**Kick-off: brass padlock for hasps, chains and trailer boxes**

Our trade customers want a small brass padlock with keys, for sheds, chains and lock boxes on trailers. Their users lock up several times a day, often in the wet and with one hand free. We plan 200,000 a year.

**It has to fit**
- Hasp staples with an 8 mm hole, and two end links of 8 mm chain side by side. The clear opening inside the closed shackle is at least 18 mm wide and 22 mm high.
- A body no more than 45 mm wide and 17 mm thick. The closed lock is no more than 75 mm high without keys.
- No more than 200 g with its keys.

**It has to do**
- Open with at most a quarter turn of the key. The shackle then springs up by itself, stays with the body and swings right round. Its free leg clears the body by at least 1 mm.
- Let the user take the key out while the lock is open, and shut it without the key with a push of no more than 40 N.
- Hold a 1,000 N pull on the locked shackle.
- Stand a 1 N m twist at the keyhole, with the right key and without it.
- Resist a comb or a thin blade pushed in through the keyhole.
- Offer at least 150 different keys. Each lock comes with three alike, two of them attached to it for sale.
- Live outdoors, hanging from its shackle. Rain may get in but must run out. We claim no security grade.

**Our shop**

We are a brass turning and milling shop with presses. We have no extruded brass profile, no driven tools on the lathes, and no line for finishing locks after assembly.

**Design reasoning**

## What the pull and the twist mean inside

A 1,000 N pull puts about 500 N on each shackle leg. It should go straight into the body and leave the tumblers unloaded. A 1 N m twist is 1,000 N mm ÷ 4.47 mm = 224 N at the surface of a 9 mm plug.

Shutting without the key means that the latch must yield to the shackle while the plug stands still.

## Where the pins go, and what holds the shackle

| Question | Choice | Alternative | Why the alternative loses |
|---|---|---|---|
| Direction of pin chambers | From the narrow edge, under the short leg | From the broad face | Even at 17 mm thick, only 8.5 − 4.5 = 4 mm lies outside the plug bore. One driver is 5 mm long. The edge gives 16.3 mm. |
| Latch | Two spring bolts | Balls held apart by a cam | Balls cannot yield while the cam rests, so keyless shutting needs a separate sprung cam. Balls would resist shimming better. |
| Codes | Five pins, three depths: 243 at most | Four pins, three depths | 81 codes, below 150. A fourth depth would add another length of pin and driver, and leave one driver fewer across the joint. |
| Holding the plug | Cross pin from the edge | Clip on the inner end | The plug bore is blind, so nobody can reach a clip. |

The shackle is 6.5 mm rod, which passes an 8 mm hole. Its legs stand 28 mm apart and leave 21.5 mm between them, enough for two 8 mm links. With 6.7 mm leg bores and 2.65 mm of brass outside them, the body is 40 mm wide. It is 33.5 mm high, 15 mm thick in the middle and 9 mm at the edges.

## Two bolts from one drawing

Both bolts slide in one 6 mm cross bore, with half-round tails side by side. Two springs push them apart. Each nose bites 1.3 mm over a square shoulder in a leg.

- **Bearing:** the short leg offers 4.7 mm² of shoulder, so 500 N gives 106 MPa. One nose carrying everything would see 212 MPa, still below the roughly 300 MPa yield of drawn free-cutting brass.
- **Bending:** where the nose meets its step it is 2.95 mm deep. 500 N × 1.3 mm ÷ 6.5 mm³ is about 100 MPa.
- **Roof:** the nose overhangs the roof of the cross bore, most of all at the long leg. There the roof takes about 500 N × 5.3 ÷ 2.95 = 900 N. On 2 × 2.95 × 2.5 mm² of brass that is 61 MPa in shear.

The long leg has a flat 1.6 mm deep, so its notch lies deeper than the short leg's. Moving the plug 0.8 mm toward that leg makes both bolts the same.

Two lugs on the plug, 1.95 mm off its axis, pull the bolts' hooks. A 60° turn draws each bolt 1.95 × sin 60° = 1.69 mm, or 0.39 mm more than its bite. The short leg is then free. The long leg's nose clears only the flat and still overlaps the full rod by 1.2 mm, so it catches the head at the leg's end after a 10 mm rise. A 3.2 mm neck above that head lets the shackle swivel.

A 45° bevel on the nose lets the short leg wedge its bolt back. The cut-out behind each hook is long enough for this to happen with the lug at rest.

## Shackle strength

Treat the crown as a beam resting on the legs: 1,000 N × 28 mm ÷ 4 = 7,000 N mm, over 27 mm³, gives 260 MPa. At the long leg's notch half the rod is left. 500 N ÷ 16.9 mm² plus 500 × 2.35 ÷ 8.9 is about 160 MPa. Case-hardening steel carries both: even tripled at the notch's 0.3 mm corners, 160 MPa becomes 480 MPa, below the core's yield of roughly 600 MPa. The thin neck lies below the locking shoulder and takes none of the locked pull.

## Keeping combs and blades out

The longest key pin still lets its driver reach 0.8 mm into the plug when no key is in. Every pin and driver together measure 10 mm. With 3.6 mm of solid spring they need 13.6 mm, and the chamber outside the plug has 12.3 mm, so a comb cannot lift a stack clear.

The keyway runs right through the plug. A 0.5 mm steel disc over the lugs closes its inner end off from the bolts.

Drivers behind the longest pins are plain, as a neck there would never reach the joint. The other three are spools.

## Who makes what, and how

| Piece | Material | Process and what it asks |
|---|---|---|
| Body | Brass C360 | Sawn from flat bar, milled, bored from three sides, polished to a brushed finish before assembly |
| Shackle | 16MnCr5 | Bent, grooved, both notches broached in one stroke between the legs, case hardened, chromed |
| Plug | Brass C360 | Turned, lugs milled, keyway broached; one keyway section right through |
| Bolts | Brass C360 | Turned, then milled; faces square or at 45° |
| Key pins, drivers, retainer, caps | Brass C360 | Turned and tumbled; caps and retainer head knurled |
| Guard disc | Stainless 304 | Pierced and blanked in one stroke |
| Keys | Nickel silver | Blanked, coined, trimmed, pierced, milled |
| Split ring | Stainless 301 | Coiled spring wire |
| Springs | Stainless 304 | Coiled wire |

No finished parts are bought. Bar, rod, strip and wire come in. Case hardening, chroming and wire coiling are not among our shop's listed processes, so who does them is still to be settled.

Since we cannot finish assembled locks, a flat ram wider than the caps presses them flush with the polished edge.

## Closing up a blind body

1. Drop the shackle spring into the deep bore.
2. Nest the bolts with their springs and feed them through the cross bore, bevels up. Keep the ram on the right bolt until the short leg bears on its bevel, as no plug holds that bolt yet.
3. Press the shackle in and hold it 1.2 mm short of home, which keeps the hooks clear of the lugs.
4. Lay the guard disc on the plug and push both in from below. Then press the shackle home.
5. Press in the retainer.
6. Load key pins, drivers and springs to the key's code.
7. Press in five chamber caps and the bolt cap.
8. Thread two keys and the shackle onto the split ring. The third key stays loose.

## Check against the brief

| Target | Verdict |
|---|---|
| Opening 18 × 22 mm; 8 mm hole and chain | Met: 21.5 × 25 mm, 6.5 mm rod |
| Body 45 × 17 mm; height 75 mm | Met: 40 × 15 mm, 65 mm |
| 200 g with keys | Met: about 170 g; the body is 13 cm³ × 8.5 = 110 g |
| Quarter turn | Met: bolts release at 42°, key stops at 60° |
| Springs up, captive, swings round, 1 mm clear | Met: 10 mm rise, where the spring still gives about 1.4 N against 0.4 N of shackle and keys; 1.7 mm clear, or about 1.2 mm with the leg tilted in its bore |
| Key out while open | To be tested: at full turn the bolts return the plug with about 2 × 8 N × 0.98 mm = 16 N mm. Near rest the left one leans on the shackle's neck and only the right one pushes, with about 5 N × 1.95 mm = 10 N mm, less friction |
| Shut with 40 N | To be tested: estimate 20 N |
| 1,000 N pull | Met by the stresses above; proof pull to follow |
| 1 N m without key | Met: 224 N on one plain driver of 4.6 mm² is 49 MPa, and on a spool's 1.7 mm neck 99 MPa. Twisted the other way, the plug bears on the retainer, which sees about 190 MPa in bending. The brass yields at roughly 170 MPa in shear and 300 MPa in bending |
| 1 N m with key | To be tested: the grooved blade has a small margin; its torsion at the grooves and the first cut must be worked out before release |
| Comb and thin blade | Comb met by length; blade to be tested |
| 150 keys | Met: 243 at most, and still 150 if every key must use all three depths |
| Three keys, two attached | Met |
| Rain runs out | To be tested: one 1.5 mm drain under the long leg |
| Outdoors, several lockings a day | Not shown: the chrome's thickness in the broached notches has to be set and tested for rust, and the brass bolts cycled for wear |
| 200,000 a year | To be tested in a pilot run; the plug alone needs several clampings |

**Trade-offs I accept**
- Spring bolts have no deadlock, so a skilled shim attack remains possible.
- At 10 N m the two plain drivers see 2,240 N ÷ 9.2 mm² = 243 MPa and begin to shear. I also expect the retainer to dent under a 1,000 N pull on the plug. Both fit a lock sold without a grade.
- The chamber caps sit in plain bores with no shoulder, so the ram alone sets their depth.
- The shackle is not ground after hardening. Its legs need about 0.2 mm of play, and their spacing must be corrected to 28 ± 0.1 mm.

design.py (build123d, millimetres) builds the pieces and their assembly, and ends with product, the parts list, where each made piece names the folder of its shop programs. Its other words: bodies: what moves as one, the first standing still; joins: how the copies of a body hold; joints: a tree, each at 0 in the pose drawn; after: joints that move first; holds_by: the pair that keeps a setting, or hand, or load; loose: taken away before the rest moves; stops: copies that meet at the end of a range; followers: pushed along until they touch; springs: their two ends; order: each copy with the way it comes from, and how far; show: about six seconds of the product at work; stands: false if it is held, hung or bolted down; slack: loose by nature, but captive; beside: lies by the product; in_place: wound, tied or threaded where it sits; carries: the load of its use; yearly: how many are made in a year; spec: the ratings, loads, sizes and flows of such a product; turn: leaves its place by turning; aside: pushed off its place meanwhile.

FILE: design.py
"""40 mm brass padlock: five pin tumblers, two spring bolts, three keys."""
from math import cos, radians, sin, sqrt, tan

from build123d import *


# Body
WIDTH, HEIGHT = 40, 33.5
THICK, EDGE_THICK, EDGE_R = 15, 9, 0.4  # middle and edge of the convex section
BEVEL_H, BEVEL_ANGLE = 2.6, 41
LEG_BORE, LONG_FLOOR, SHORT_FLOOR, DRAIN_D = 6.7, 1, 24.8, 1.5
PLUG_BORE, PLUG_BORE_TOP, FLANGE_BORE, FLANGE_DEPTH = 9, 28.2, 11, 1.6
BOLT_BORE, BOLT_Z = 6, 28
FIRST_PIN, PIN_PITCH = 3.9, 3.4  # as the key's cuts
CHAMBER_D = 2.5
PIN_Z = [FIRST_PIN + i * PIN_PITCH for i in range(5)]
RETAINER_Z = 21.2

# Shackle; its long leg is the left one
ROD_D, LEG_X, TOP = 6.5, 14, 65
CROWN_Z = TOP - ROD_D / 2 - LEG_X
LEG_INSIDE = LEG_X - ROD_D / 2
SHORT_END, END_CHAMFER = 25.2, 0.5
LATCH_Z, ENGAGE, FLAT = 27.5, 1.3, 1.6  # shoulder of the notches, bite of a bolt, flat on the long leg
NOTCH_R, RISE = 0.3, 10
NECK_D, NECK_W, HEAD_L = 3.2, 3, 10  # swivel groove, and the long head that guides the open shackle
NECK_Z = LATCH_Z - RISE
LONG_END = NECK_Z - HEAD_L

# Plug: set toward the long leg, so that one shape of bolt serves both legs
PLUG_X = -FLAT / 2
PLUG_D, PLUG_L, PLUG_TURN = 8.94, 24.4, 60
FLANGE_D, FLANGE_L, FLANGE_CHAMFER = 10.8, 1.5, 0.3
LUG_W, LUG_RUN, LUG_Y, LUG_H = 1.6, 1.5, 1.95, 2.6  # the round end that drives stands at x = 0
PIN_FLOOR, KEYWAY_PLAY = -1.15, 0.06
MOUTH, MOUTH_ANGLE = 0.6, 30  # lead-in round the keyway, which also clears the radius at the key's shoulder
MOUTH_DEPTH = MOUTH / tan(radians(MOUTH_ANGLE))
END_PLAY, SLOT_FLOOR = 0.03, 0.1  # the retainer's slot keeps the pin holes in line with the chambers, both ways
GUARD_D, GUARD_T, GUARD_PLAY = 8.8, 0.5, 0.1  # a disc over the lugs shuts the keyway off from the bolts

# Bolts, measured from the plug's axis
BOLT_D, BOLT_PLAY, NOSE_LAND = 5.92, 0.04, 1
NOSE_UNDER = LATCH_Z + BOLT_PLAY - BOLT_Z
NOSE_X = LEG_INSIDE + ENGAGE - PLUG_X
STEP_X, HEAD_X, TAIL_X = 10.9, 6.9, -2.4
HOOK_X = -LUG_W / 2
CUTOUT_TOP = -0.75  # the cut-out runs from hook to head, so that the other bolt's hook meets no wall
SEAT_D, SEAT_Y, SEAT_Z, HEAD_SEAT, TAIL_SEAT = 2, 1.42, 0.65, 3.3, 6
SPRING_FROM, SPRING_TO = TAIL_X + TAIL_SEAT, -HEAD_X - HEAD_SEAT
BOLT_TRAVEL = LUG_Y * sin(radians(PLUG_TURN))

# Key: x across the blade, y along it from the stop shoulder, z through it
KEY_T = 2
BLADE_W, BLADE_L, TIP_W, TIP_R, TIP_RAMP = 5.8, 21, 1.2, 1.2, 40
SHOULDER_W, SHOULDER_L, BACK_SHOULDER, CORNER_R = 9.4, 1, -1.2, 0.5
THROAT_W, THROAT_Y = 7.8, -4
BOW_H, BOW_Y, BOW_R, BOW_SIDE_R = 16.6, -13, 11, 7.4
HOLE_D, HOLE_Y, BOSS_D = 5.2, -16, 6.9
RIM, RECESS, PANEL_W, PANEL_Y, PANEL_R = 0.8, 0.3, 5.6, -6.7, 0.5  # the coined panel of the bow
TIP_BEVEL, TIP_BEVEL_L = 0.3, 0.6  # on both faces
CODE = [1, 2, 1, 0, 0]  # steps above the deepest cut, from the shoulder to the tip
DEEPEST_CUT, CODE_STEP, CUT_R, CUT_FLANK = 3.8, 0.5, 2.5, 38
GROOVE_WALL, RUN_OUT = 45, (-2.5, -4.5)  # slope of the walls; from y to y the floors rise to the face
FRONT_GROOVE = (0.4, 3, 0.5)  # floor from x to x; depth
BACK_REBATE = (-SHOULDER_W / 2, -2.5, 0.5)
REAR_GROOVE = (-1.7, -0.6, 0.4)
KEY_GAP = 10
KEY_STROKE = KEY_GAP - KEY_T / 2 + BLADE_L

# Pin stacks, measured from the plug's axis: all five are equally long
PIN_D, DOME_R, PIN_RIM_R = 2.42, 3.5, 0.25
SHEAR = 4.42  # midway between a key pin that meets the bore and a driver that meets the rim of its hole
DRIVER_CHAMFER = 0.15  # small, so that a key one step off cannot cam a driver out
LONGEST_PIN, SHORTEST_DRIVER = 5, 5  # too long for a chamber to take a whole stack
SPOOL_D, SPOOL_RIM = 1.7, 0.8
KEY_BACK = SHEAR - LONGEST_PIN - DEEPEST_CUT
KEY_X = KEY_BACK + BLADE_W / 2
PIN_REST = PIN_FLOOR - 0.19  # the round tip dips into the keyway
PIN_LIFT = KEY_BACK + BLADE_W - PIN_REST
STACK_END = PIN_REST + LONGEST_PIN + SHORTEST_DRIVER

# Caps and retainer: knurled where they are tight and drawn plain
TIGHT, LEAD_IN = 0.04, 0.2
CAP_L, BOLT_CAP_BORE, BOLT_CAP_L = 4, 6.6, 2  # the bolt cap and the retainer's head seat in counterbores
CAP_X = WIDTH / 2 - CAP_L
RETAINER_D, RETAINER_FIT, RETAINER_WAIST, RETAINER_TIP = 2.48, 5, 2.4, 2.6  # it fits its hole next to the plug only
RETAINER_BORE, RETAINER_HEAD, HEAD_LEAD_IN = 3, 3, 0.1
RETAINER_L = WIDTH / 2 - PLUG_X - RETAINER_TIP
SLOT_W = RETAINER_D + END_PLAY

# Springs: wire, outside diameter, active coils, free and fitted length
PIN_SPRING = (0.2, 2.2, 16, 10.6, CAP_X - PLUG_X - STACK_END)
BOLT_SPRING = (0.3, 1.8, 28, 15.8, SPRING_FROM - SPRING_TO)
SHACKLE_SPRING = (0.5, 6.2, 7, 19.8, LONG_END - LONG_FLOOR)

# Split ring: an even coil without the offset between its turns
RING_D, RING_WIRE, RING_PITCH, RING_ANGLE = 19, 1.2, 1.22, 700
RING_R = (RING_D - RING_WIRE) / 2

ON_FLOOR = (Align.CENTER, Align.CENTER, Align.MIN)


def body_section():
    with BuildSketch() as section:
        with BuildLine():
            for s in (1, -1):
                ThreePointArc((s * WIDTH / 2, s * EDGE_THICK / 2), (0, s * THICK / 2), (-s * WIDTH / 2, s * EDGE_THICK / 2))
                Line((s * WIDTH / 2, -EDGE_THICK / 2), (s * WIDTH / 2, EDGE_THICK / 2))
        make_face()
        fillet(section.vertices(), EDGE_R)
    return section.sketch


def make_body():
    with BuildPart() as body:
        extrude(body_section(), HEIGHT, dir=(0, 0, 1))
        with BuildSketch(Plane.YZ):  # crescent bevels
            inset = BEVEL_H * tan(radians(BEVEL_ANGLE))
            Polygon((THICK / 2 - inset, HEIGHT), (THICK / 2 + inset, HEIGHT - 2 * BEVEL_H), (THICK / 2 + inset, HEIGHT), align=None)
            mirror(about=Plane.YZ)
        extrude(amount=WIDTH / 2, both=True, mode=Mode.SUBTRACT)
        for x, floor in (-LEG_X, LONG_FLOOR), (LEG_X, SHORT_FLOOR):
            with Locations((x, 0, HEIGHT)):
                Hole(LEG_BORE / 2, HEIGHT - floor)
        with Locations((-LEG_X, 0, LONG_FLOOR)):
            Hole(DRAIN_D / 2, LONG_FLOOR)
        with Locations(Pos(PLUG_X, 0, 0) * Rot(X=180)):
            CounterBoreHole(PLUG_BORE / 2, FLANGE_BORE / 2, FLANGE_DEPTH, PLUG_BORE_TOP)
        with Locations(Plane.YZ.offset(WIDTH / 2)):
            with Locations((0, BOLT_Z)):
                CounterBoreHole(BOLT_BORE / 2, BOLT_CAP_BORE / 2, BOLT_CAP_L, WIDTH / 2 + LEG_X)
            with Locations((0, RETAINER_Z)):
                CounterBoreHole(CHAMBER_D / 2, RETAINER_BORE / 2, RETAINER_HEAD, WIDTH / 2 - PLUG_X)
            with Locations(*[(0, z) for z in PIN_Z]):
                Hole(CHAMBER_D / 2, WIDTH / 2 - PLUG_X)
    return body.part


def notch_section():
    """What the broach takes from between the legs, seen from the front: both notches and the flat."""
    short = LEG_INSIDE + ENGAGE + NOTCH_R
    land = LATCH_Z + NOSE_LAND + NOTCH_R
    inside, flat = LEG_INSIDE - 1, LEG_INSIDE + FLAT
    with BuildSketch() as notches:
        Polygon((inside, LATCH_Z), (short, LATCH_Z), (short, land), (inside, land + short - inside),
                (-inside, land + short + FLAT - inside), (-short - FLAT, land), (-short - FLAT, LATCH_Z),
                (-flat, LATCH_Z), (-flat, NECK_Z + NECK_W / 2), (inside, NECK_Z + NECK_W / 2), align=None)
        fillet([v for v in notches.vertices() if abs(v.X) > flat + 0.1], NOTCH_R)
    return notches.sketch


def make_shackle():
    with BuildPart() as shackle:
        with BuildLine(Plane.XZ):
            Line((-LEG_X, LONG_END), (-LEG_X, CROWN_Z))
            CenterArc((0, CROWN_Z), LEG_X, 180, -180)
            Line((LEG_X, CROWN_Z), (LEG_X, SHORT_END))
        with BuildSketch(Plane.XY.offset(LONG_END)), Locations((-LEG_X, 0)):
            Circle(ROD_D / 2)
        sweep()
        chamfer(shackle.faces().filter_by(GeomType.PLANE).edges(), END_CHAMFER)
        with BuildSketch(Plane.XY.offset(NECK_Z)), Locations((-LEG_X, 0)):  # swivel groove
            Circle(ROD_D)
            Circle(NECK_D / 2, mode=Mode.SUBTRACT)
        extrude(amount=NECK_W, mode=Mode.SUBTRACT)
        with BuildSketch(Plane.XZ):
            add(notch_section())
        extrude(amount=ROD_D, both=True, mode=Mode.SUBTRACT)
    return shackle.part


def wall_run(depth):
    return depth * tan(radians(GROOVE_WALL))


def keyway_section():
    """The blade's section with play all round, open through the plug's side."""
    half, t = BLADE_W / 2, KEY_T / 2
    front, _, front_deep = FRONT_GROOVE
    _, rebate, rebate_deep = BACK_REBATE
    left, right, rear_deep = REAR_GROOVE
    with BuildSketch() as section:
        with Locations((KEY_X, 0)):
            Polygon((-half - 2, rebate_deep - t), (rebate, rebate_deep - t), (rebate + wall_run(rebate_deep), -t),
                    (front - wall_run(front_deep), -t), (front, front_deep - t), (half, front_deep - t), (half, t),
                    (right + wall_run(rear_deep), t), (right, t - rear_deep), (left, t - rear_deep),
                    (left - wall_run(rear_deep), t), (-half - 2, t), align=None)
        offset(amount=KEYWAY_PLAY, kind=Kind.INTERSECTION)
    return section.sketch


def lug_section(play=0):
    with BuildSketch() as lugs, Locations((LUG_RUN / 2, LUG_Y), (-LUG_RUN / 2, -LUG_Y)):
        SlotCenterToCenter(LUG_RUN, LUG_W + 2 * play)
    return lugs.sketch


def slot_reach(x):
    """How far toward -y the retainer's slot runs at the height x: its ramp lies along the pin at the full turn."""
    return (RETAINER_D / 2 + x * sin(radians(PLUG_TURN))) / cos(radians(PLUG_TURN))


def make_plug():
    with BuildPart() as plug:
        Cylinder(PLUG_D / 2, PLUG_L, align=ON_FLOOR)
        Cylinder(FLANGE_D / 2, FLANGE_L, align=ON_FLOOR)
        chamfer(plug.edges().sort_by(Axis.Z)[0], FLANGE_CHAMFER)
        with BuildSketch(Plane.XY.offset(PLUG_L)):
            add(lug_section())
        extrude(amount=LUG_H)
        extrude(keyway_section(), PLUG_L, dir=(0, 0, 1), mode=Mode.SUBTRACT)
        with BuildSketch(Plane.XY.offset(MOUTH_DEPTH)):
            add(keyway_section())
        extrude(amount=-MOUTH_DEPTH, taper=-MOUTH_ANGLE, mode=Mode.SUBTRACT)
        with BuildSketch(Plane.YZ.offset(PIN_FLOOR)), Locations(*[(0, z) for z in PIN_Z]):
            Circle(CHAMBER_D / 2)
        extrude(amount=PLUG_D, mode=Mode.SUBTRACT)
        for x in SLOT_FLOOR, FLANGE_D / 2:  # retainer's slot: its upright end and its ramp stop the turn
            with BuildSketch(Plane.YZ.offset(x)), Locations(((RETAINER_D / 2 - slot_reach(x)) / 2, RETAINER_Z)):
                SlotOverall(RETAINER_D / 2 + slot_reach(x), SLOT_W)
        loft(ruled=True, mode=Mode.SUBTRACT)
    return plug.part


def make_guard():
    with BuildPart() as guard:
        with BuildSketch():
            Circle(GUARD_D / 2)
            add(lug_section(GUARD_PLAY), mode=Mode.SUBTRACT)
        extrude(amount=GUARD_T)
    return guard.part


def make_bolt():
    with BuildPart() as bolt:
        with BuildSketch(Plane.YZ.offset(TAIL_X)):
            Circle(BOLT_D / 2)
        extrude(amount=NOSE_X - TAIL_X)
        with Locations((HEAD_X, BOLT_PLAY, 0)):  # half-round tail
            Box(2 * HEAD_X, BOLT_D, BOLT_D + 1, align=(Align.MAX, Align.MAX, Align.CENTER), mode=Mode.SUBTRACT)
        with BuildSketch(Plane.XZ):
            for x0, x1, top in (HOOK_X, HEAD_X, CUTOUT_TOP), (STEP_X, NOSE_X, NOSE_UNDER):  # cut-out for the lug, step under the nose
                with Locations((x0, top)):
                    Rectangle(x1 - x0, BOLT_D, align=(Align.MIN, Align.MAX))
            with Locations((NOSE_X, NOSE_UNDER + NOSE_LAND)):  # closing bevel
                Polygon((0, 0), (0, BOLT_D), (-BOLT_D, BOLT_D), align=None)
        extrude(amount=BOLT_D, both=True, mode=Mode.SUBTRACT)
        for x, y, depth in (TAIL_X, SEAT_Y, TAIL_SEAT), (HEAD_X, -SEAT_Y, HEAD_SEAT):  # spring seats
            with Locations(Pos(x, y, SEAT_Z) * Rot(Y=90)):
                Cylinder(SEAT_D / 2, depth, align=ON_FLOOR, mode=Mode.SUBTRACT)
    return bolt.part


def bow_outline(inset=0):
    """An oval of four arcs."""
    tip = sqrt((BOW_R - inset) ** 2 - (BOW_R - BOW_H / 2) ** 2)
    with BuildSketch() as bow:
        with BuildLine():
            for s in (1, -1):
                ThreePointArc((s * tip, BOW_Y), (0, BOW_Y + s * (BOW_H / 2 - inset)), (-s * tip, BOW_Y))
        make_face()
        fillet(bow.vertices(), BOW_SIDE_R - inset)
    return bow.sketch


def key_blank():
    half, shoulder, neck = BLADE_W / 2, SHOULDER_W / 2, THROAT_W / 2
    with BuildSketch() as blank:
        Polygon((neck, BOW_Y), (neck, THROAT_Y), (shoulder, -SHOULDER_L), (shoulder, 0), (half, 0),
                (half, BLADE_L - half / tan(radians(TIP_RAMP))), (0, BLADE_L), (-TIP_W, BLADE_L), (-half, BLADE_L - half + TIP_W),
                (-half, BACK_SHOULDER), (-shoulder, BACK_SHOULDER), (-shoulder, BACK_SHOULDER - SHOULDER_L),
                (-neck, THROAT_Y), (-neck, BOW_Y), align=None)
        add(bow_outline())
        fillet([v for v in blank.vertices() if abs(v.X) < shoulder + 1 and BOW_Y < v.Y < FIRST_PIN], CORNER_R)
        fillet([v for v in blank.vertices() if v.Y > FIRST_PIN], TIP_R)
    return blank.sketch


def key_cuts():
    reach = BLADE_W / tan(radians(CUT_FLANK))
    with BuildSketch() as cuts:
        for y, step in zip(PIN_Z, CODE):
            root = DEEPEST_CUT + step * CODE_STEP - BLADE_W / 2
            apex = root + CUT_R - CUT_R / cos(radians(CUT_FLANK))
            with BuildSketch(mode=Mode.PRIVATE) as cut:
                Polygon((apex, y), (apex + BLADE_W, y - reach), (apex + BLADE_W, y + reach), align=None)
                fillet(cut.vertices().sort_by(Axis.X)[0], CUT_R)
            add(cut.sketch)
        with Locations((0, CORNER_R + 0.1)):  # the stop shoulder stays whole
            Rectangle(4 * BLADE_W, 2 * BLADE_L, align=(Align.CENTER, Align.MIN), mode=Mode.INTERSECT)
    return cuts.sketch


def bow_panel(inset):
    with BuildSketch() as panel:
        add(bow_outline(RIM + inset))
        with Locations((0, PANEL_Y - inset)):
            Trapezoid(PANEL_W + 4 + inset, 2, 45, rotation=180, align=(Align.CENTER, Align.MAX), mode=Mode.SUBTRACT)
        fillet(panel.vertices().group_by(Axis.Y)[-1], PANEL_R - inset)
    return panel.sketch


def key_groove(x0, x1, depth, side, slope):
    """A groove from its run-out to past the tip; slope says whether its second wall leans too."""
    t, run_out = KEY_T / 2, Vector(0, RUN_OUT[1] - RUN_OUT[0], side * depth)
    with BuildPart() as groove:
        with BuildSketch(Plane.XZ.offset(-RUN_OUT[0])) as section:
            Polygon((x0 - wall_run(depth), side * t), (x0, side * (t - depth)), (x1, side * (t - depth)),
                    (x1 + slope * wall_run(depth), side * t), align=None)
        extrude(amount=BLADE_L - RUN_OUT[1], dir=(0, 1, 0))
        extrude(section.sketch, run_out.length, dir=run_out)
    return groove.part


def key_coining():
    """What the coining dies sink into the blank: panel and tip bevel on both faces, and the rear groove."""
    t = KEY_T / 2
    with BuildPart() as coining:
        for depth in 0, RECESS:
            with BuildSketch(Plane.XY.offset(t - depth)):
                add(bow_panel(wall_run(depth)))
        loft(ruled=True)
        with Locations((0, HOLE_Y, t - RECESS)):  # raised rim round the hole
            Cone(BOSS_D / 2 + wall_run(RECESS), BOSS_D / 2, RECESS, align=ON_FLOOR, mode=Mode.SUBTRACT)
        with BuildSketch(Plane.YZ):
            Polygon((BLADE_L - TIP_BEVEL_L, t), (BLADE_L + TIP_BEVEL_L, t - 2 * TIP_BEVEL), (BLADE_L + TIP_BEVEL_L, t), align=None)
        extrude(amount=BLADE_W / 2, both=True)
        mirror(about=Plane.XY)
        add(key_groove(*REAR_GROOVE, side=-1, slope=1))
    return coining.part


def make_key():
    t = KEY_T / 2
    with BuildPart() as key:
        with BuildSketch():
            add(key_blank())
            add(key_cuts(), mode=Mode.SUBTRACT)
            with Locations((0, HOLE_Y)):
                Circle(HOLE_D / 2, mode=Mode.SUBTRACT)
        extrude(amount=t, both=True)
        add(key_coining(), mode=Mode.SUBTRACT)
        add(key_groove(*FRONT_GROOVE, side=1, slope=0), mode=Mode.SUBTRACT)
        x0, x1, depth = BACK_REBATE
        with BuildSketch(Plane.XY.offset(t - depth)), Locations((x0, BACK_SHOULDER + wall_run(depth))):
            Rectangle(x1 - x0, 2 * BLADE_L, align=Align.MIN)
        extrude(amount=depth, taper=-GROOVE_WALL, mode=Mode.SUBTRACT)
    return key.part


def make_split_ring():
    with BuildPart() as ring:
        with BuildLine():
            coil = Helix(RING_PITCH, RING_PITCH * RING_ANGLE / 360, RING_R)
        with BuildSketch(Plane(coil @ 0, z_dir=coil % 0)):
            Circle(RING_WIRE / 2)
        sweep(is_frenet=True)
    return ring.part


def key_pin_section(step):
    """Half section from the round tip at z = 0 to the domed end."""
    r, length = PIN_D / 2, LONGEST_PIN - step * CODE_STEP
    rim = length - DOME_R + sqrt(DOME_R**2 - r**2)
    with BuildSketch(Plane.XZ) as section:
        with BuildLine():
            RadiusArc((0, 0), (r, r), -r)
            Line((r, r), (r, rim))
            RadiusArc((r, rim), (0, length), -DOME_R)
            Line((0, length), (0, 0))
        make_face()
        fillet(section.vertices().sort_by(Axis.Y)[-2], PIN_RIM_R)
    return section.sketch


def make_key_pin(step):
    with BuildPart() as pin:
        revolve(key_pin_section(step), Axis.Z)
    return pin.part


def make_driver(step):
    """Plain behind the longest key pins, where a neck would never reach the shear line; else a spool."""
    length = SHORTEST_DRIVER + step * CODE_STEP
    with BuildPart() as driver:
        Cylinder(PIN_D / 2, length, align=ON_FLOOR)
        if step:
            with BuildSketch(Plane.XY.offset(SPOOL_RIM)):
                Circle(PIN_D)
                Circle(SPOOL_D / 2, mode=Mode.SUBTRACT)
            extrude(amount=length - 2 * SPOOL_RIM, mode=Mode.SUBTRACT)
        chamfer(driver.edges().filter_by(GeomType.CIRCLE).group_by(SortBy.RADIUS)[-1], DRIVER_CHAMFER)
    return driver.part


def make_retainer():
    with BuildPart() as pin:
        with Locations((0, 0, RETAINER_L - RETAINER_HEAD)):
            Cylinder((RETAINER_BORE + TIGHT) / 2, RETAINER_HEAD, align=ON_FLOOR)
        chamfer(pin.edges().sort_by(Axis.Z)[0], HEAD_LEAD_IN)
        Cylinder(RETAINER_WAIST / 2, RETAINER_L, align=ON_FLOOR)
        Cylinder(RETAINER_D / 2, RETAINER_FIT, align=ON_FLOOR)
        chamfer(pin.edges().sort_by(Axis.Z)[0], LEAD_IN)
    return pin.part


def make_cap(bore, length):
    with BuildPart() as cap:
        Cylinder((bore + TIGHT) / 2, length, align=ON_FLOOR)
        chamfer(cap.edges().sort_by(Axis.Z)[0], LEAD_IN)
    return cap.part


def make_spring(wire, outer, coils, free, fitted):
    """The room that the coil takes as fitted."""
    with BuildPart() as spring:
        with BuildSketch():
            Circle(outer / 2)
            Circle(outer / 2 - wire, mode=Mode.SUBTRACT)
        extrude(amount=fitted)
    return spring.part


def along_x(x, z, y=0):
    return Pos(x, y, z) * Rot(Y=90)


def stacks(step):
    return [z for z, s in zip(PIN_Z, CODE) if s == step]


def driver_x(step):
    return PLUG_X + PIN_REST + LONGEST_PIN - step * CODE_STEP


def on_ring(hole, lean, tip, twist):
    """A key by the place of its hole, and its angles about y, x and its own length."""
    return Pos(hole) * Rot(Y=lean) * Rot(X=90 - tip) * Rot(Y=twist) * Pos(0, -HOLE_Y, 0)

if __name__ == "__main__":
    key, bolt, cap = make_key(), make_bolt(), make_cap(CHAMBER_D, CAP_L)
    pin_spring, bolt_spring = make_spring(*PIN_SPRING), make_spring(*BOLT_SPRING)
    assembly = Compound(children=[
        Pos(0, 0, 0) * make_body(),  # Body-1
        Pos(0, 0, 0) * make_shackle(),  # Shackle-1
        Pos(-LEG_X, 0, LONG_FLOOR) * make_spring(*SHACKLE_SPRING),  # Shackle spring-1
        Pos(PLUG_X, 0, 0) * make_plug(),  # Plug-1
        Pos(PLUG_X, 0, PLUG_L) * make_guard(),  # Guard disc-1
        *[Pos(PLUG_X, 0, BOLT_Z) * Rot(Z=a) * bolt for a in (0, 180)],  # Bolt
        *[Pos(PLUG_X, 0, BOLT_Z) * Rot(Z=a) * along_x(SPRING_TO, SEAT_Z, SEAT_Y) * bolt_spring for a in (0, 180)],  # Bolt spring
        *[along_x(PLUG_X + PIN_REST, z) * make_key_pin(0) for z in stacks(0)],  # Long key pin
        *[along_x(PLUG_X + PIN_REST, z) * make_key_pin(1) for z in stacks(1)],  # Middle key pin
        *[along_x(PLUG_X + PIN_REST, z) * make_key_pin(2) for z in stacks(2)],  # Short key pin
        *[along_x(driver_x(0), z) * make_driver(0) for z in stacks(0)],  # Plain driver
        *[along_x(driver_x(1), z) * make_driver(1) for z in stacks(1)],  # Short spool driver
        *[along_x(driver_x(2), z) * make_driver(2) for z in stacks(2)],  # Long spool driver
        *[along_x(PLUG_X + STACK_END, z) * pin_spring for z in PIN_Z],  # Pin spring
        along_x(PLUG_X + RETAINER_TIP, RETAINER_Z) * make_retainer(),  # Retainer pin-1
        *[along_x(CAP_X, z) * cap for z in PIN_Z],  # Chamber cap
        along_x(WIDTH / 2 - BOLT_CAP_L, BOLT_Z) * make_cap(BOLT_CAP_BORE, BOLT_CAP_L),  # Bolt cap-1
        Pos(-1, 1.6, 65.8) * Rot(Z=-12) * Rot(Y=97) * Rot(Z=60) * Pos(0, 0, -RING_PITCH) * make_split_ring(),  # Split ring-1
        on_ring((1.6, 6.4, 73.3), 9.5, 0, 6) * key,  # Key-1
        on_ring((0.5, 8.8, 70), 8, 10, 4) * key,  # Key-2
        Pos(PLUG_X + KEY_X, KEY_GAP + BLADE_L, KEY_T / 2) * Rot(X=180) * key,  # Key-3
    ])

STEPS = ["Long key pin", "Middle key pin", "Short key pin"], ["Plain driver", "Short spool driver", "Long spool driver"]
KEY_PINS, DRIVERS = ([f"{names[step]}-{CODE[:i + 1].count(step)}" for i, step in enumerate(CODE)] for names in STEPS)
CAPS = [f"Chamber cap-{i}" for i in range(1, 6)] + ["Bolt cap-1"]
KEY_IN = {"key.turn": -90, "key.slide": KEY_STROKE}
EDGE = {"from": [1, 0, 0], "travel": 25}
BRASS = ["Body", "Plug", "Bolt", *STEPS[0], *STEPS[1], "Retainer pin", "Chamber cap", "Bolt cap"]


def made(name, material, finish):
    return {name: {"folder": name.lower().replace(" ", "_"), "material": material, "finish": finish}}


def held_back(right, left):
    return {copy: [x, 0, 0] for x, copies in ((-right, ("Bolt-1", "Bolt spring-2")), (left, ("Bolt-2", "Bolt spring-1"))) for copy in copies}


product = {
    "name": "Brass padlock 40 mm",
    "yearly": 200000,
    "pieces": {
        **{name: piece for n in BRASS for name, piece in made(n, "brass C360", "brushed brass" if n == "Body" else "brass").items()},
        **made("Shackle", "case-hardening steel 16MnCr5", "chrome"),
        **made("Guard disc", "stainless steel 304", "stainless steel"),
        **made("Key", "nickel silver", "nickel silver"),
        **made("Split ring", "stainless spring steel 301", "polished stainless steel"),
        **made("Pin spring", "stainless steel 304", "stainless steel"),
        **made("Bolt spring", "stainless steel 304", "stainless steel"),
        **made("Shackle spring", "stainless steel 304", "stainless steel"),
    },
    "bodies": {
        "body": ["Body-1"],
        "shackle": ["Shackle-1"],
        "ring": ["Split ring-1", "Key-1", "Key-2"],
        "plug": ["Plug-1", "Guard disc-1"],
        "key": ["Key-3"],
        "right bolt": ["Bolt-1", "Bolt spring-2"],  # each spring rides in a head, and bears on the other bolt's tail
        "left bolt": ["Bolt-2", "Bolt spring-1"],
        **{f"key pin {i}": [pin] for i, pin in enumerate(KEY_PINS, 1)},
        **{f"driver {i}": [driver] for i, driver in enumerate(DRIVERS, 1)},
    },
    "joins": [*[[tight, "Body-1", "press"] for tight in (*CAPS, "Retainer pin-1")],
              *[["Split ring-1", other, "linked"] for other in ("Key-1", "Key-2")]],
    "joints": [
        {"name": "plug", "type": "hinge", "on": "body", "moves": "plug", "at": [PLUG_X, 0, 0], "axis": [0, 0, 1],
         "range": [0, PLUG_TURN], "after": KEY_IN},
        {"name": "key", "type": "turn-slide", "on": "plug", "moves": "key", "at": [PLUG_X + KEY_X, 0, KEY_T / 2],
         "axis": [0, 0, 1], "about": [1, 0, 0], "range": {"slide": [0, KEY_STROKE], "turn": [-90, 0]}, "loose": True},
        # Only opening needs the key: a push shuts the shackle without it
        {"name": "shackle", "type": "turn-slide", "on": "body", "moves": "shackle", "at": [-LEG_X, 0, HEIGHT], "axis": [0, 0, 1],
         "range": {"slide": [SHORT_FLOOR - SHORT_END, RISE], "turn": [-180, 180]}, "after": {**KEY_IN, "plug": PLUG_TURN, "shackle.slide": RISE},
         "holds_by": ["Shackle-1", "Bolt-1"]},
        {"name": "ring", "type": "hinge", "on": "shackle", "moves": "ring", "at": [0, 0, TOP - ROD_D / 2], "axis": [1, 0, 0], "slack": True},
        *[{"name": side, "type": "slide", "on": "body", "moves": side, "at": [PLUG_X, 0, BOLT_Z], "axis": [way, 0, 0],
           "range": [0, BOLT_TRAVEL]} for side, way in (("right bolt", -1), ("left bolt", 1))],
        *[{"name": f"{kind} {i}", "type": "slide", "on": on, "moves": f"{kind} {i}", "at": [PLUG_X + SHEAR, 0, z], "axis": [1, 0, 0],
           "range": [0, PIN_LIFT]} for kind, on in (("key pin", "plug"), ("driver", "body")) for i, z in enumerate(PIN_Z, 1)],
    ],
    "stops": [
        *[{"joint": "plug", "at": end, "between": ["Plug-1", "Retainer pin-1"]} for end in (0, PLUG_TURN)],
        {"joint": "shackle.slide", "at": SHORT_FLOOR - SHORT_END, "between": ["Shackle-1", "Body-1"]},
        {"joint": "shackle.slide", "at": RISE, "between": ["Shackle-1", "Bolt-2"]},
    ],
    "followers": [
        *[{"joint": f"key pin {i}", "between": [pin, "Key-3"], "toward": -1} for i, pin in enumerate(KEY_PINS, 1)],
        *[{"joint": f"driver {i}", "between": [driver, pin, "Plug-1"], "toward": -1} for i, (driver, pin) in enumerate(zip(DRIVERS, KEY_PINS), 1)],
        {"joint": "right bolt", "between": ["Bolt-1", "Plug-1", "Shackle-1"], "toward": -1},
        {"joint": "left bolt", "between": ["Bolt-2", "Plug-1", "Shackle-1"], "toward": -1},
    ],
    "springs": [
        {"copy": "Shackle spring-1", "from": ["body", [-LEG_X, 0, LONG_FLOOR]], "to": ["shackle", [-LEG_X, 0, LONG_END]]},
        *[{"copy": f"Bolt spring-{i}", "from": [tail, [PLUG_X + s * SPRING_FROM, s * SEAT_Y, BOLT_Z + SEAT_Z]],
           "to": [head, [PLUG_X + s * SPRING_TO, s * SEAT_Y, BOLT_Z + SEAT_Z]]}
          for i, s, tail, head in ((1, 1, "right bolt", "left bolt"), (2, -1, "left bolt", "right bolt"))],
        *[{"copy": f"Pin spring-{i}", "from": ["body", [CAP_X, 0, z]], "to": [f"driver {i}", [PLUG_X + STACK_END, 0, z]]} for i, z in enumerate(PIN_Z, 1)],
    ],
    "order": [
        {"put": ["Body-1"]},
        {"put": ["Shackle spring-1"], "from": [0, 0, 1], "travel": 35},
        {"group": "bolts", "steps": [
            {"put": ["Bolt-2"]},
            {"put": ["Bolt spring-1"], "from": [1, 0, 0], "travel": 15},
            {"put": ["Bolt spring-2"], "from": [1, 0, 0], "travel": 15},
            {"put": ["Bolt-1"], "from": [1, 0, 0], "travel": 20}]},
        # A ram, keyed to the step under the nose, feeds the nested bolts bevels up; the legs then push them back one after the other
        {"put": ["@bolts"], "from": [1, 0, 0], "travel": 36},
        {"put": ["Shackle-1"], "from": [0, 0, 1], "travel": 30, "aside": held_back(ENGAGE, ENGAGE + FLAT)},
        {"group": "cylinder", "steps": [{"put": ["Plug-1"]}, {"put": ["Guard disc-1"], "from": [0, 0, 1], "travel": 5}]},
        # With the shackle held just short of home, its legs keep both hooks clear of the lugs
        {"put": ["@cylinder"], "from": [0, 0, -1], "travel": 30, "aside": {"Shackle-1": [0, 0, NOSE_LAND + 0.2], **held_back(ENGAGE, ENGAGE)}},
        {"put": ["Retainer pin-1"], **EDGE},
        {"put": KEY_PINS, **EDGE},
        {"put": DRIVERS, **EDGE},
        {"put": [f"Pin spring-{i}" for i in range(1, 6)], **EDGE},
        {"put": CAPS, **EDGE},  # a flat ram, wider than the caps, stops on the edge
        # Keys and shackle are wound onto the ring one after the other, between its sprung turns
        {"put": ["Key-2"], "from": [0, 1, 0], "travel": 10},
        {"put": ["Key-1"], "from": [0, -1, 0], "travel": 10},
        {"put": ["Split ring-1"], "in_place": "threaded"},
        {"put": ["Key-3"], "from": [0, 1, 0], "travel": 10},
    ],
    "show": [
        {"move": {"key.turn": -90}, "seconds": 0.7},
        {"move": {"key.slide": KEY_STROKE}, "seconds": 1},
        {"move": {"plug": PLUG_TURN}, "seconds": 0.8},
        {"move": {"shackle.slide": RISE}, "seconds": 0.3},
        {"move": {"shackle.turn": -120}, "seconds": 1},
        {"move": {"plug": 0, "shackle.turn": 0}, "seconds": 1},
        {"move": {"key.slide": 0}, "seconds": 0.7},
        {"move": {"shackle.slide": 0}, "seconds": 0.6},
    ],
    "beside": ["Key-3"],
    "carries": [{"on": ["Shackle-1"], "newtons": 1000, "way": [0, 0, 1]}],
    "stands": False,  # it hangs on a hasp, or is held
    "spec": {
        "size": [WIDTH, None, None],
        "grams": 170,  # with the keys
        "work": [{"drive": "plug", "by": "finger", "out": "right bolt", "travel": 1.7}],
        "loads": [{"on": "Shackle-1", "newtons": 1000, "way": [0, 0, 1], "at": [0, 0, TOP - ROD_D]},
                  {"joint": "plug", "newton_metres": 1}],  # the rated pull, and a hand's full twist on the key
    },
}
